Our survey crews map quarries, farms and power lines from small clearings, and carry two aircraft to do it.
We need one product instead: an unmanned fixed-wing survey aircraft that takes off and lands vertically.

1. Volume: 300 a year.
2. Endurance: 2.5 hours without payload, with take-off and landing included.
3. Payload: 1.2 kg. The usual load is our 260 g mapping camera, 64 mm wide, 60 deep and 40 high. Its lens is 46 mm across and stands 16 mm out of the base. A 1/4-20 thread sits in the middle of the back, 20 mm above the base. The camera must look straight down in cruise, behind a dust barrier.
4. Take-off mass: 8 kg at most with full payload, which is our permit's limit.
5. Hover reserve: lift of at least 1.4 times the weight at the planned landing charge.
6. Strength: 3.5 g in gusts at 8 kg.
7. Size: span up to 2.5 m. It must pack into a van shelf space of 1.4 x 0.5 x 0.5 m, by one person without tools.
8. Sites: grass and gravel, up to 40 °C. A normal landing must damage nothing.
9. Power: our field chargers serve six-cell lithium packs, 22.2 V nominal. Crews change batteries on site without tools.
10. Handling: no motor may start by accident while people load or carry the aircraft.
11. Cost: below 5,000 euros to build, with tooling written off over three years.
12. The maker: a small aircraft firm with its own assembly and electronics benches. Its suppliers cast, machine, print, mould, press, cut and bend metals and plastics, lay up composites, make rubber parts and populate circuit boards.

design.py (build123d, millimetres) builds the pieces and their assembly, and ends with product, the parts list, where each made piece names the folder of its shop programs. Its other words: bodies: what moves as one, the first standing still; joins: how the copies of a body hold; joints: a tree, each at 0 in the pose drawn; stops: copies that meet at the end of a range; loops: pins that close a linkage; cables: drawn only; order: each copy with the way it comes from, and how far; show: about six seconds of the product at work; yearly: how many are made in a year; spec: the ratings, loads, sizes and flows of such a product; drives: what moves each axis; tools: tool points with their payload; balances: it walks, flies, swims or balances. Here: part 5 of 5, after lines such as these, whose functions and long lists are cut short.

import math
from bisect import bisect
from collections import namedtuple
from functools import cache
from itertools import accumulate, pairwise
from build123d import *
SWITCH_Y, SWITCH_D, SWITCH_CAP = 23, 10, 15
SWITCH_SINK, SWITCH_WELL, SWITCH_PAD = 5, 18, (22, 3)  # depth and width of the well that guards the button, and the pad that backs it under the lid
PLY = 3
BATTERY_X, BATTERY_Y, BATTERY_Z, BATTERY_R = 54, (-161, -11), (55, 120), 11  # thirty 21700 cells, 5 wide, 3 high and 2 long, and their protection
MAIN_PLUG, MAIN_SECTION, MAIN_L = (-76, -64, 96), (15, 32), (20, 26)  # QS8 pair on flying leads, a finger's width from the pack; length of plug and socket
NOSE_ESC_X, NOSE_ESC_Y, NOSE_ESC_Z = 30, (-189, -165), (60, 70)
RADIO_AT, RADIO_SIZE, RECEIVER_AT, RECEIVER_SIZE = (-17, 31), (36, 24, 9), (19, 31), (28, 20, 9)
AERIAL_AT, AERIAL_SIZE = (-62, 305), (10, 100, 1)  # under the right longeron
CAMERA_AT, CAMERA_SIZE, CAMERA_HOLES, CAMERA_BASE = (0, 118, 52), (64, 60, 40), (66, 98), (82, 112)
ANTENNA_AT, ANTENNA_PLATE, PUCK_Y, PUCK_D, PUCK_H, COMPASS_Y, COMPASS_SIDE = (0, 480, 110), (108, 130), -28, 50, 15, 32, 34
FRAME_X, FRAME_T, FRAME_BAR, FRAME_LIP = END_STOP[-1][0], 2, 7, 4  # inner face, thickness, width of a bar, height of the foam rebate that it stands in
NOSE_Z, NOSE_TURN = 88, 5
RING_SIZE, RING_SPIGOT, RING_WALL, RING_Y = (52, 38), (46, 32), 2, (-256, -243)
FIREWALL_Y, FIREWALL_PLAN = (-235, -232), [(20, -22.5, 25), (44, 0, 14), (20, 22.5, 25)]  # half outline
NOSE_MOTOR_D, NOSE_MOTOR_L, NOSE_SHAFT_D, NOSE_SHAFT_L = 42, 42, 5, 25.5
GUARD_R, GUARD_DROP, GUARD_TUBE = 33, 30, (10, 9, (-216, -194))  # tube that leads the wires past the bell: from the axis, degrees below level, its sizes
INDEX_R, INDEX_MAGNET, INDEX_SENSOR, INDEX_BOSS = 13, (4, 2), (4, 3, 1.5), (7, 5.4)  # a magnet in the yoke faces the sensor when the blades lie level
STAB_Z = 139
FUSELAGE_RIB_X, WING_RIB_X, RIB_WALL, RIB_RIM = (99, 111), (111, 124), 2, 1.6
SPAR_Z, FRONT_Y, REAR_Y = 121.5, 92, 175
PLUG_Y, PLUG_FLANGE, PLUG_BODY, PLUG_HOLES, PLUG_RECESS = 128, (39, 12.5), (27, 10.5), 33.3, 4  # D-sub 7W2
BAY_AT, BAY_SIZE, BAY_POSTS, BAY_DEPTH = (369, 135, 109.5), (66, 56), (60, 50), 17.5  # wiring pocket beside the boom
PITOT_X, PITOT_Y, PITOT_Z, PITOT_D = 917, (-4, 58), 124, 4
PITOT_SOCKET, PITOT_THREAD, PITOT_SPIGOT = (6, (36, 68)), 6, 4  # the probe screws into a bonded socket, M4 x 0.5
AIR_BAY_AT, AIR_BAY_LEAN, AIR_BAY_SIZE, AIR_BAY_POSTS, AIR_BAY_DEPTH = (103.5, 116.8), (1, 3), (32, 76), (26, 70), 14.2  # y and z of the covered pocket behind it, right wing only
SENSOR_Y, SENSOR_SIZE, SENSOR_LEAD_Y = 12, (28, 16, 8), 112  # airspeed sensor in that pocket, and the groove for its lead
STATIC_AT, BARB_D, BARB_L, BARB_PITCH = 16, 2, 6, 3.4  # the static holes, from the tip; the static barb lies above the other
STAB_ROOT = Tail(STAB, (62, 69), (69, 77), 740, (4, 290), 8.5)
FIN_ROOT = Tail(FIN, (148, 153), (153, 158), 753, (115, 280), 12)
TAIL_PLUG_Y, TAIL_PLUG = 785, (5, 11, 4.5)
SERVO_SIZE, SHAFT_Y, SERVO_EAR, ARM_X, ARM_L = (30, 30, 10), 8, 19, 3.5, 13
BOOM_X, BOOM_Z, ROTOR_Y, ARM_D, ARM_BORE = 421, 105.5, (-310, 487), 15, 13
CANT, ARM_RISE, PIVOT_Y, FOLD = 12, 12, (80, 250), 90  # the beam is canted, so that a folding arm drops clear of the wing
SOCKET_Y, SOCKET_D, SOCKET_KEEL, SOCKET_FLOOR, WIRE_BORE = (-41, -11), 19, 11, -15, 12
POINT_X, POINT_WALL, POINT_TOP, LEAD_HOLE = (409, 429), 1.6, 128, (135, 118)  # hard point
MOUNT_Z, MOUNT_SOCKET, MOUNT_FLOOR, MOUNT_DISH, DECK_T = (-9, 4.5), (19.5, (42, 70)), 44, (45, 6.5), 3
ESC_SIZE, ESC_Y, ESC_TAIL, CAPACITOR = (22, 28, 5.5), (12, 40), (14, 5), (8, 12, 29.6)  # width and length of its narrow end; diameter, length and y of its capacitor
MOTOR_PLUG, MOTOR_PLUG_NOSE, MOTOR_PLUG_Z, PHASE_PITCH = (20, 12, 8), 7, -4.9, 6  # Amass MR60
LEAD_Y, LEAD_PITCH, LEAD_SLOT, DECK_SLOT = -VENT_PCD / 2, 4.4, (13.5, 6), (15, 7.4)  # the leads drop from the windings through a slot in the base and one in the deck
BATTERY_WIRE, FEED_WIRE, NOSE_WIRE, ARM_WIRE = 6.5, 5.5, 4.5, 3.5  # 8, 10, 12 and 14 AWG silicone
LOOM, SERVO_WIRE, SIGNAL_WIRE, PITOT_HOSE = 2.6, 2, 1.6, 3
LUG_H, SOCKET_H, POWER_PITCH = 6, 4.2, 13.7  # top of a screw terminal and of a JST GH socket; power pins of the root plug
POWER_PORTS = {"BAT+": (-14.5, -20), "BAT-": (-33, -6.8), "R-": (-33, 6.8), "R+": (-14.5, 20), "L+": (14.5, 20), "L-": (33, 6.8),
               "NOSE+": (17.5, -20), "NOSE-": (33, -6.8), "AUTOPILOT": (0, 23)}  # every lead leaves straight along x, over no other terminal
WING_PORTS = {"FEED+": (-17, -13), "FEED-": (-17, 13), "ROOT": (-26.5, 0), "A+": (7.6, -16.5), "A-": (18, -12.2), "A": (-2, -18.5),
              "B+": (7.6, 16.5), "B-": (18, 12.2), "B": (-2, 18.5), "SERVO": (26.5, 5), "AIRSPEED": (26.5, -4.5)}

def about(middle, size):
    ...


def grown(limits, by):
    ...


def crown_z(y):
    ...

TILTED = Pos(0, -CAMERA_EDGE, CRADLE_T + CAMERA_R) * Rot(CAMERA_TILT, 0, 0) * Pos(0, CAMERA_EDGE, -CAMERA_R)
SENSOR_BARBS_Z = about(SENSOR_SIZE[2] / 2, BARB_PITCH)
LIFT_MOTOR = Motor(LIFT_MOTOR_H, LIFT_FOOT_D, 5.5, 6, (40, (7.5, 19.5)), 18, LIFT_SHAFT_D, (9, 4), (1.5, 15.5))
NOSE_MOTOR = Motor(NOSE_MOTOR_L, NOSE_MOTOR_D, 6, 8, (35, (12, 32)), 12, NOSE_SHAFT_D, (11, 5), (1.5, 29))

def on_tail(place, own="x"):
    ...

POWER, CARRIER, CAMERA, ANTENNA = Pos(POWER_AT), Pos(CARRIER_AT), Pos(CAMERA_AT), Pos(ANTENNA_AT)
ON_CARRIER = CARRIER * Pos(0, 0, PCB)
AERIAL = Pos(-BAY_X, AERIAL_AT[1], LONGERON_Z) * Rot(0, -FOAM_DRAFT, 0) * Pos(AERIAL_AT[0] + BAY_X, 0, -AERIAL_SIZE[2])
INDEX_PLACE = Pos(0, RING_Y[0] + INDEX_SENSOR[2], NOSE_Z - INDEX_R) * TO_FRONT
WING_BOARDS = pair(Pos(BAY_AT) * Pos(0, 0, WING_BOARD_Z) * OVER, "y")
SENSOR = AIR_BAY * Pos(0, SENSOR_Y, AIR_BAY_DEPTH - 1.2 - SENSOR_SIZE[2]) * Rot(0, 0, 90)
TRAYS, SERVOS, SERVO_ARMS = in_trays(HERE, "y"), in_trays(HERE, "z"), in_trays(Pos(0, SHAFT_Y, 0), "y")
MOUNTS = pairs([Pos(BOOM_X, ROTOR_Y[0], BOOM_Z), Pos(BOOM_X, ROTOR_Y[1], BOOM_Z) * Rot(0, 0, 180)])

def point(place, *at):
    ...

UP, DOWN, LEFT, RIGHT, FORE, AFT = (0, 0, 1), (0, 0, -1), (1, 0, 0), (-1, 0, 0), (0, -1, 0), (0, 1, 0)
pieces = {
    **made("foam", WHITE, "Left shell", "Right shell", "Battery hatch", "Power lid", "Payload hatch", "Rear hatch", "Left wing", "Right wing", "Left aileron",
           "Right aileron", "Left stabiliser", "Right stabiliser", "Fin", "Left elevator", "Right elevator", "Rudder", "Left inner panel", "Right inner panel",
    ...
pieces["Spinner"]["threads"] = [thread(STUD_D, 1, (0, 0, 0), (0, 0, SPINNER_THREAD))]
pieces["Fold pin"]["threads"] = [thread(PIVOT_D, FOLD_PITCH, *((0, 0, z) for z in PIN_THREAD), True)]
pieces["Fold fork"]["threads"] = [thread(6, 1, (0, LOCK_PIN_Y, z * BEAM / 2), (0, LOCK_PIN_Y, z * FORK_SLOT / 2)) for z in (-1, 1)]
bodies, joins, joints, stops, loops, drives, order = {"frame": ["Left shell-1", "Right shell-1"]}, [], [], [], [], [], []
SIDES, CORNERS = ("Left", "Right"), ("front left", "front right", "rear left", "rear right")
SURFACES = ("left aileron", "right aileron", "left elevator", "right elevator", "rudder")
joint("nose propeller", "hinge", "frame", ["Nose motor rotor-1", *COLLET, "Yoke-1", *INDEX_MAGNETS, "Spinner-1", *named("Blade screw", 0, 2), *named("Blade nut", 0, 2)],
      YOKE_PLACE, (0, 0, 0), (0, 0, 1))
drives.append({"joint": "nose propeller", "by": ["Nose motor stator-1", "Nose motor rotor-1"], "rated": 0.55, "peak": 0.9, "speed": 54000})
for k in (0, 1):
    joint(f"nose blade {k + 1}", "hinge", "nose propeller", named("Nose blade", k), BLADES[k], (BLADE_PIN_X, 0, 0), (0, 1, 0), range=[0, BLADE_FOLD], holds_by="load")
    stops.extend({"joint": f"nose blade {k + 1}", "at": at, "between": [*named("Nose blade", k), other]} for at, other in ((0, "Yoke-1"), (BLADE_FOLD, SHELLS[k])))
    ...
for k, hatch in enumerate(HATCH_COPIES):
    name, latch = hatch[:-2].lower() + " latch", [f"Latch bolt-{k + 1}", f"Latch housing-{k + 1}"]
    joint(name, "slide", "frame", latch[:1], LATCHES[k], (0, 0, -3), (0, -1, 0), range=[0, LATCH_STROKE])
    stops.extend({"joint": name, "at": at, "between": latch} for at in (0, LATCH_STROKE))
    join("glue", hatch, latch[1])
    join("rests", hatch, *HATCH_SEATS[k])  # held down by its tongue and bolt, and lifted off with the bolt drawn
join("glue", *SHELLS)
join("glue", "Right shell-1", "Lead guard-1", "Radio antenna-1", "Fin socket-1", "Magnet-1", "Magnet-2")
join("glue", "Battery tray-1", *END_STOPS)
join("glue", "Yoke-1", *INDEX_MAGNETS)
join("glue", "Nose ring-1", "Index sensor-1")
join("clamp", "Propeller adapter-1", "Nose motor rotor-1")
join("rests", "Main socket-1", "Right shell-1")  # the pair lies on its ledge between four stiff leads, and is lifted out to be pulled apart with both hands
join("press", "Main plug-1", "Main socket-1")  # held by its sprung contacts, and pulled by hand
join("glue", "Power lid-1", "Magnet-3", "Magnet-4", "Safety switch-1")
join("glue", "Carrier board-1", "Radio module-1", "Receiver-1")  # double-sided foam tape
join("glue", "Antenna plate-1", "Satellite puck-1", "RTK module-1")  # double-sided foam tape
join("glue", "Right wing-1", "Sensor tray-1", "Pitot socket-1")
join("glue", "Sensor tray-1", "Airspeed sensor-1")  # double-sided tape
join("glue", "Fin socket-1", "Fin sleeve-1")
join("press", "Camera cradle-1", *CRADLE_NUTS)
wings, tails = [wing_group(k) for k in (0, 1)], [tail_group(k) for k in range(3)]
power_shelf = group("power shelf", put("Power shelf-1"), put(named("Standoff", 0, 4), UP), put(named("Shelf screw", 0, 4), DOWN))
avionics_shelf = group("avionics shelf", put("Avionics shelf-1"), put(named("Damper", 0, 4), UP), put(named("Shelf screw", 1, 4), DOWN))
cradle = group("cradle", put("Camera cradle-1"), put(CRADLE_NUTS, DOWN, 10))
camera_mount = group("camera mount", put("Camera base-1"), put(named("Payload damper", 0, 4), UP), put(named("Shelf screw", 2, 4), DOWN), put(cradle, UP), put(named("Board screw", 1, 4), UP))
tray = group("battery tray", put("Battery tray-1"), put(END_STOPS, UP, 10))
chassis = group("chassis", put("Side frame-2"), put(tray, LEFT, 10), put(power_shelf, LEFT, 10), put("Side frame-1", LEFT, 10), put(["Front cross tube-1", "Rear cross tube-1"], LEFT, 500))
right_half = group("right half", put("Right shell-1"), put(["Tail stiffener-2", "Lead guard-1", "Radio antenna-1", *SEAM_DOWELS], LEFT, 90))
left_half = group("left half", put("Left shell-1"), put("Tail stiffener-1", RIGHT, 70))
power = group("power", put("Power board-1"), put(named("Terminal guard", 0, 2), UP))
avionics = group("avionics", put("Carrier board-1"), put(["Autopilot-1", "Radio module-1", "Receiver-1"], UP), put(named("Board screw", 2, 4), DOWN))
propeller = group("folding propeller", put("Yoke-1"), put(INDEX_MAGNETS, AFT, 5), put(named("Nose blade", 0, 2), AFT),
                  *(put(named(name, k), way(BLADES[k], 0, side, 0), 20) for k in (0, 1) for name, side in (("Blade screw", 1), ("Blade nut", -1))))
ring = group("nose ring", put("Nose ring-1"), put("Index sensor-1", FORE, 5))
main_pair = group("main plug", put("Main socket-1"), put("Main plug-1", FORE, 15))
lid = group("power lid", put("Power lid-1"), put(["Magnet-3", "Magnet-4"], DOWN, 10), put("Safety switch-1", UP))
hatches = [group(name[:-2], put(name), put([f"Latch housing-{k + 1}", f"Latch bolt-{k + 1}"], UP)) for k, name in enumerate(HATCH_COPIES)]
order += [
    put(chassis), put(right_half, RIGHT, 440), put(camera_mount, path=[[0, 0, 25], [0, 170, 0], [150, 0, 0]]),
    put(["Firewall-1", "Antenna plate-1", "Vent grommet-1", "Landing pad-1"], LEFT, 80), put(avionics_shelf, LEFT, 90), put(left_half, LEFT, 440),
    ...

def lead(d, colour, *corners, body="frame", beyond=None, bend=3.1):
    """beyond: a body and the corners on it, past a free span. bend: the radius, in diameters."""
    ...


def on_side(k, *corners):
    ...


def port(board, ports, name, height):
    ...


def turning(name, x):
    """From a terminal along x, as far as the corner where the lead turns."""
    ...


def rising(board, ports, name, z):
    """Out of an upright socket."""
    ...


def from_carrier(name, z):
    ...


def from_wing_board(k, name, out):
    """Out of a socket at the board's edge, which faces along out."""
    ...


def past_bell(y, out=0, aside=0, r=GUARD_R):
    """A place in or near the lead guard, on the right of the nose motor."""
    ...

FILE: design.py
def fuselage_leads():
    (x, y, z), esc_top, root, (front_end, rear_end) = MAIN_PLUG, NOSE_ESC_Z[1], FUSELAGE_RIB_X[0], grown(GUARD_TUBE[2], 2)
    for colour, name, level, over, wide in (("red", "BAT+", z + 8, 107, -78), ("black", "BAT-", z - 8, 99, -79)):  # their bows are the slack that lifting the pair takes
        yield lead(BATTERY_WIRE, colour, (-BATTERY_X, BATTERY_Y[0] + 9, over), (x + 2, y - 66, over), (x, y - 32, level), (x, y - MAIN_L[0], level))
        yield lead(BATTERY_WIRE, colour, (x, y + MAIN_L[1], level), (x, y + MAIN_L[1] + 8, level), *turning(name, wide)[::-1])
    for colour, name, wide, close, level, end in (("red", "NOSE+", 72, 59, 92, -171), ("black", "NOSE-", 77, 62, 97, -176)):
        yield lead(NOSE_WIRE, colour, *turning(name, wide), (wide, -25, 107), (close, -100, level + 6), (close, end, level), (24, end, level), (22, end, esc_top))
    yield lead(SIGNAL_WIRE, "white", *from_carrier("NOSE", 102), (80, 250, 90), (83, 0, 90), (80, -60, 100), (63, -181, 97), (22, -181, 97), (22, -181, esc_top))
    for colour, (out, aside) in zip(PHASES, ((-0.6, 2), (2.4, 0), (-0.6, -2))):
        start, foot = past_bell(NOSE_ESC_Y[0] + 19 + 2 * aside, out, aside), FIREWALL_Y[1] + NOSE_MOTOR.base / 2
        yield lead(ARM_WIRE, colour, (-26 - out, start[1], esc_top), (-26 - out, start[1] - 7, start[2] + 4), past_bell(rear_end + 3, out, aside), past_bell(front_end + 2, out, aside),
                   past_bell(foot, out, 1.5 * aside), past_bell(foot, 0, 1.9 * aside, NOSE_MOTOR_D / 2 - 0.5), bend=3)
    yield lead(SIGNAL_WIRE, "white", point(INDEX_PLACE, 0, 0, 0), (0, RING_Y[1] + 3, NOSE_Z - INDEX_R), (-23, FIREWALL_Y[0] - 3, NOSE_Z - 8), (-23, FIREWALL_Y[1] + 8, NOSE_Z - 8),
               past_bell(front_end, -3.3), past_bell(rear_end, -3.3), (-20, NOSE_ESC_Y[0] + 5, esc_top + 4), (-18, NOSE_ESC_Y[0] + 10, esc_top))
    for k, (side, *feeds) in enumerate((("LEFT", "L-", "L+"), ("RIGHT", "R+", "R-"))):  # outboard of the side frames
        for name, pin in zip(feeds, about(PLUG_Y, POWER_PITCH)):
            wide = 75 if name[-1] == "+" else 81
            yield lead(FEED_WIRE, POLES[name[-1]], *turning(name, (wide, -wide)[k]), *on_side(k, (wide, pin - 18, SPAR_Z - 18), (wide, pin, SPAR_Z), (root, pin, SPAR_Z)), bend=3)
        yield lead(LOOM, "grey", *from_carrier(f"{side} WING", 106), *on_side(k, (74, 245, 103), (87, 160, 103), (87, PLUG_Y, 103), (87, PLUG_Y, SPAR_Z), (root, PLUG_Y, SPAR_Z)))
    inside = 1.5 - FRAME_X  # along the right side frame, clear of the payload
    yield lead(LOOM, "grey", *from_carrier("POWER", 104), (inside, 225, 107), (inside, 69, 107), (-20, 69, 116), *rising(POWER, POWER_PORTS, "AUTOPILOT", 119)[::-1])
    yield lead(SIGNAL_WIRE, "white", *from_carrier("SAFETY", 110), (inside, 230, 110.5), (inside, 73, 110.5), (-42, 66, 119), (0, SWITCH_Y, 119 - SWITCH_SINK),
               (0, SWITCH_Y, crown_z(SWITCH_Y) - SWITCH_SINK - 12))
    side = point(CAMERA * TILTED, CAMERA_SIZE[0] / 2, 15, 24)
    yield lead(LOOM, "black", *from_carrier("CAMERA", 103), (44, 232, 103), (44, *side[1:]), side)
    for name, (x, y), size in (("RADIO", RADIO_AT, RADIO_SIZE), ("RECEIVER", RECEIVER_AT, RECEIVER_SIZE)):
        top = point(ON_CARRIER, x + math.copysign(size[0] / 2 - 4, x), y, size[2])
        yield lead(SIGNAL_WIRE, "white", *from_carrier(name, 104), (*top[:2], 104), top)
    x, y, _ = top = point(ON_CARRIER, RADIO_AT[0] - RADIO_SIZE[0] / 2 + 4, RADIO_AT[1] + 8, RADIO_SIZE[2])
    yield lead(SIGNAL_WIRE, "black", top, (x, y, 106), (AERIAL_AT[0], y, 106), point(AERIAL, 0, y - AERIAL_AT[1], 0))
    deck = ANTENNA_AT[2] + PLY + 4
    yield lead(LOOM, "black", *from_carrier("COMPASS", 108), (-8, 400, deck), (-4, ANTENNA_AT[1] + PUCK_Y - PUCK_D / 2, deck))
    yield lead(LOOM, "black", *from_carrier("RTK", 108), (-30, 400, deck), (-30, ANTENNA_AT[1] + COMPASS_Y, deck), (-COMPASS_SIDE / 2, ANTENNA_AT[1] + COMPASS_Y, deck))
    for name, x, past, end in (("LEFT TAIL", 6, 10, (STAB_ROOT.rib[0] - TAIL_PLUG[0], STAB_Z)), ("RIGHT TAIL", -6, -12.5, (TAIL_PLUG[0] - STAB_ROOT.rib[0], STAB_Z)),
                               ("FIN", 0, -9, (0, FIN_ROOT.rib[0] - TAIL_PLUG[0]))):  # past: beside the fin's boss
        last = (4 * x, TAIL_PLUG_Y, STAB_Z) if x else (0, TAIL_PLUG_Y, 126)
        yield lead(SERVO_WIRE, "orange", *from_carrier(name, 103), (x, 400, 103), (x, 585, 103), (past, 720, 121), (past, 768, 121), last, (end[0], TAIL_PLUG_Y, end[1]))


def wing_leads(k):
    board, root = WING_BOARDS[k], WING_RIB_X[0] + 12
    terminal = lambda name: port(board, WING_PORTS, name, LUG_H)
    for name in ("FEED+", "FEED-"):
        x, far_y, z = terminal(name)
        y = about(PLUG_Y, POWER_PITCH)[far_y > BAY_AT[1]]
        yield lead(FEED_WIRE, POLES[name[-1]], *on_side(k, (root, y, SPAR_Z), (270, y, SPAR_Z), (abs(x) - 20, far_y, z + 3.2)), terminal(name))
    yield lead(LOOM, "grey", *on_side(k, (root, PLUG_Y, SPAR_Z), (310, PLUG_Y, 120)), *from_wing_board(k, "ROOT", (-10, 0, 0))[::-1])
    for rear in (0, 1):
        n, name, aft = k + 2 * rear, "BA"[(k + rear) % 2], 2 * rear - 1
        mid, pivot, mount = BAY_AT[1], PIVOT_Y[rear], MOUNTS[n]
        starts = {"": (*from_wing_board(k, name, (0, 5 * aft, 0)), *on_side(k, (387, mid + 25.5 * aft, 111.5))),
                  "+": (terminal(name + "+"), *on_side(k, (387, mid + 22 * aft, 113.9), (389.8, mid + 29 * aft, 112.3))),
                  "-": (terminal(name + "-"), *on_side(k, (393.6, mid + 19 * aft, 112.4), (393.6, mid + 29 * aft, 112)))}
        for pole, x, inside in (("", 387, -3.7), ("+", 389.8, -1.1), ("-", 393.6, 2.5)):
            frame = [(x, 175, 112), (x + 7, pivot - 6 - inside, 109.5), (410, pivot - 1 - inside, 109)] if rear else [(x, 99, 110), (x + 2, pivot + 6 + inside, 109), (407, pivot + 2 + inside, 109)]
            mouth, far = pivot - aft * SOCKET_Y[1], ROTOR_Y[rear] - aft * MOUNT_FLOOR
            waves = round(abs(far - mouth) / 22)  # slack in the tube: with that in the wing's pocket, it gives the 11 mm that folding draws
            slack = [(mouth + (far - mouth) * i / waves, 3.8 * (-1) ** i) for i in range(1, waves)]
            bay = [(inside, MOUNT_FLOOR + 6, -1.8), (inside, MOUNT_FLOOR - 4, -1.8), (inside, ESC_Y[1] - 4.5, MOUNT_Z[0] + ESC_SIZE[2])]
            arm = [*((BOOM_X + inside, y, BOOM_Z + z) for y, z in ((mouth, 1.6), (mouth + 8 * aft, 1.6), *slack)), *((BOOM_X + x, ROTOR_Y[rear] - aft * y, BOOM_Z + z) for x, y, z in bay)]
            yield lead(ARM_WIRE if pole else SIGNAL_WIRE, POLES[pole], *starts[pole], *on_side(k, *frame), beyond=(f"{CORNERS[n]} arm", on_side(k, *arm)))
        for x, colour in zip((-1, 0, 1), PHASES):  # 27 long: the plug hangs 7 below the bay while it is mated
            turn = [(x * LEAD_PITCH, LEAD_Y, MOUNT_Z[1] + LIFT_MOTOR.stack[1][0] - 1), (x * LEAD_PITCH, LEAD_Y, MOTOR_PLUG_Z), (x * PHASE_PITCH, ESC_Y[0] - MOTOR_PLUG[1], MOTOR_PLUG_Z)]
            yield lead(ARM_WIRE, colour, *(point(mount, *at) for at in turn), body=f"{CORNERS[n]} arm")
    y, z = LEAD_HOLE
    y += (-1.5, 1.5)[k]
    yield lead(SERVO_WIRE, "orange", *from_wing_board(k, "SERVO", (4, 0, 0)), *on_side(k, (POINT_X[0] - 1, y, z), (590, y, z)), point(SERVOS[k], -SERVO_SIZE[0], -4, 0))
    if k:
        inlet = point(SENSOR, SENSOR_LEAD_Y - AIR_BAY_AT[0] - SENSOR_Y, -SENSOR_SIZE[1] / 2, 2)
        yield lead(SERVO_WIRE, "grey", *from_wing_board(k, "AIRSPEED", (4, 0, 0)), *on_side(k, (POINT_X[0] - 1, y - 3, z), (520, y - 3, z), (540, SENSOR_LEAD_Y, inlet[2])), inlet)
        for barb, up in zip(SENSOR_BARBS_Z, (0, BARB_PITCH)):  # total and static pressure
            yield lead(PITOT_HOSE, "white", point(SENSOR, -SENSOR_SIZE[0] / 2 - BARB_L, 0, barb), (-PITOT_X, PITOT_SOCKET[1][1] + BARB_L, PITOT_Z + up))


def tail_leads():
    for plug, servo in zip(on_tail(lambda tail: Pos(tail.rib[0], TAIL_PLUG_Y, 0), "y"), SERVOS[2:]):
        yield lead(SERVO_WIRE, "orange", point(plug, TAIL_PLUG[0], 0, 0), point(plug, 13, 0, 0), point(servo, 0, -4, 0))


POLES, PHASES = {"+": "red", "-": "black", "": "white"}, ("red", "yellow", "black")

# Rails
#   22.2 V, 56 A in hover at 8 kg. With every drive at its peak torque it is 4 x 40 + 45 + 2 = 207 A, for seconds.
#     Battery with its own 250 A protection and fuse, QS8 main plug of 300 A peak (pulled, it cuts everything), 8 AWG, 220 A terminals and eight shunts on the power board.
#     Both battery leads are tied to the terminal guard, so that no pull on the main plug reaches their lugs.
#     Each wing 28 A (80 peak): 85 A terminals, and 10 AWG through the two 100 A pins of its root plug to the wing board. Nose 9 A in cruise (45 peak): 50 A terminals, 12 AWG.
#     Avionics 0.5 A (1.2 with camera and tail servos at work): two feeds with a 3 A fuse each, in the six-core loom that also brings the current and voltage signals.
#   5 V 3 A for radio, satellite receivers and camera, each behind a resettable fuse, and 5 V 3 A for the three tail servos: two converters on the carrier board.
#     Autopilot and receiver draw from both through diodes, so that a short on either rail leaves them their supply.
#   5 V 3 A for the aileron servo and the airspeed sensor: a converter behind a 2 A fuse on each wing board.
# Motors
#   Lift motors: 39 N each at the controller's 40 A. With the sag of an 18 mOhm pack and 10 mOhm in each arm's leads they give 37 N at 22.2 V (8,080 rpm, 38 A),
#     32.4 N at the 20.5 V of the planned landing and 29.9 N at 19.5 V, which for the four is 1.65 and 1.52 times the take-off weight of 8 kg.
#     A 40 A controller in each mount, three 14 AWG phase leads through the deck to its MR60 socket; two 14 AWG wires from 50 A terminals and a signal pair from the wing board through the arm.
#   Nose motor: the 60 A controller ahead of the battery, three 14 AWG phase leads through the lead guard; its signal pair comes from the carrier board.
#     The index sensor's three-core lead takes the same way. When the motor stops, the controller turns the blades level and holds them there for the landing.
#   None has an encoder or a brake: the controllers sense back-EMF and brake electrically.
#   Aileron servos: three-core leads from the wing boards. Tail servos: three-core leads from the carrier board through the sprung contacts in the tail roots.
#   Two rotor signals, one servo signal and the CAN pair cross each wing root on the plug's five small pins.
# Sensors and stop
#   Airspeed sensor: CAN and 5 V from the right wing board, and two short hoses to the pitot-static probe's socket. Puck, RTK module, camera, radio and receiver: a lead each to the carrier board.
#   Radio: a coaxial lead to its strip antenna.
#   Sockets of one series and pin count have supply and ground on the same pins, so that a swapped lead does no harm.
#   Safety switch: a three-core lead to the carrier board's only JST SH socket; until it is held down for one second, the autopilot gives no pulse to any motor or servo.
cables = [*fuselage_leads(), *wing_leads(0), *wing_leads(1), *tail_leads()]

product = {
    "name": "VTOL fixed-wing survey drone", "yearly": 300, "balances": True,
    "pieces": pieces, "bodies": bodies, "joins": joins, "joints": joints, "stops": stops, "loops": loops, "drives": drives, "order": order,
    "tools": [{"on": "Camera cradle-1", "at": list(CAMERA_AT), "payload_kg": 1.2}],
    "cables": cables,
    "show": [{"move": {f"{c} rotor": 1440 * s for c, s in zip(CORNERS, (-1, 1, 1, -1))}, "seconds": 2, "steady": True},
             {"move": {"nose propeller": 1000, **{f"{c} rotor": 2160 * s for c, s in zip(CORNERS, (-1, 1, 1, -1))}}, "seconds": 1.5, "steady": True},
             {"move": {"nose propeller": 1700, "left aileron": 20, "right aileron": -20, "left elevator": 20, "right elevator": 20, "rudder": 25}, "seconds": 1},
             {"move": {"nose propeller": 2400, "left aileron": -20, "right aileron": 20, "left elevator": -20, "right elevator": -20, "rudder": -25}, "seconds": 1},
             {"move": {"nose propeller": 2880, **{name: 0 for name in SURFACES}}, "seconds": 0.7}],
    "spec": {"grams": 6800 + 260, "size": [2220, None, None], "volts": 22.2, "run_hours": 2.5,
             "loads": [{"on": f"Motor mount-{k + 1}", "newtons": 39, "way": list(UP)} for k in (0, 2)]  # full thrust, front and rear; the right side is the left's mirror image
             + [{"on": "Left wing-1", "newtons": 137, "way": list(UP), "at": [570, FRONT_Y, 136]}]},  # half of 8 kg at 3.5 g
}
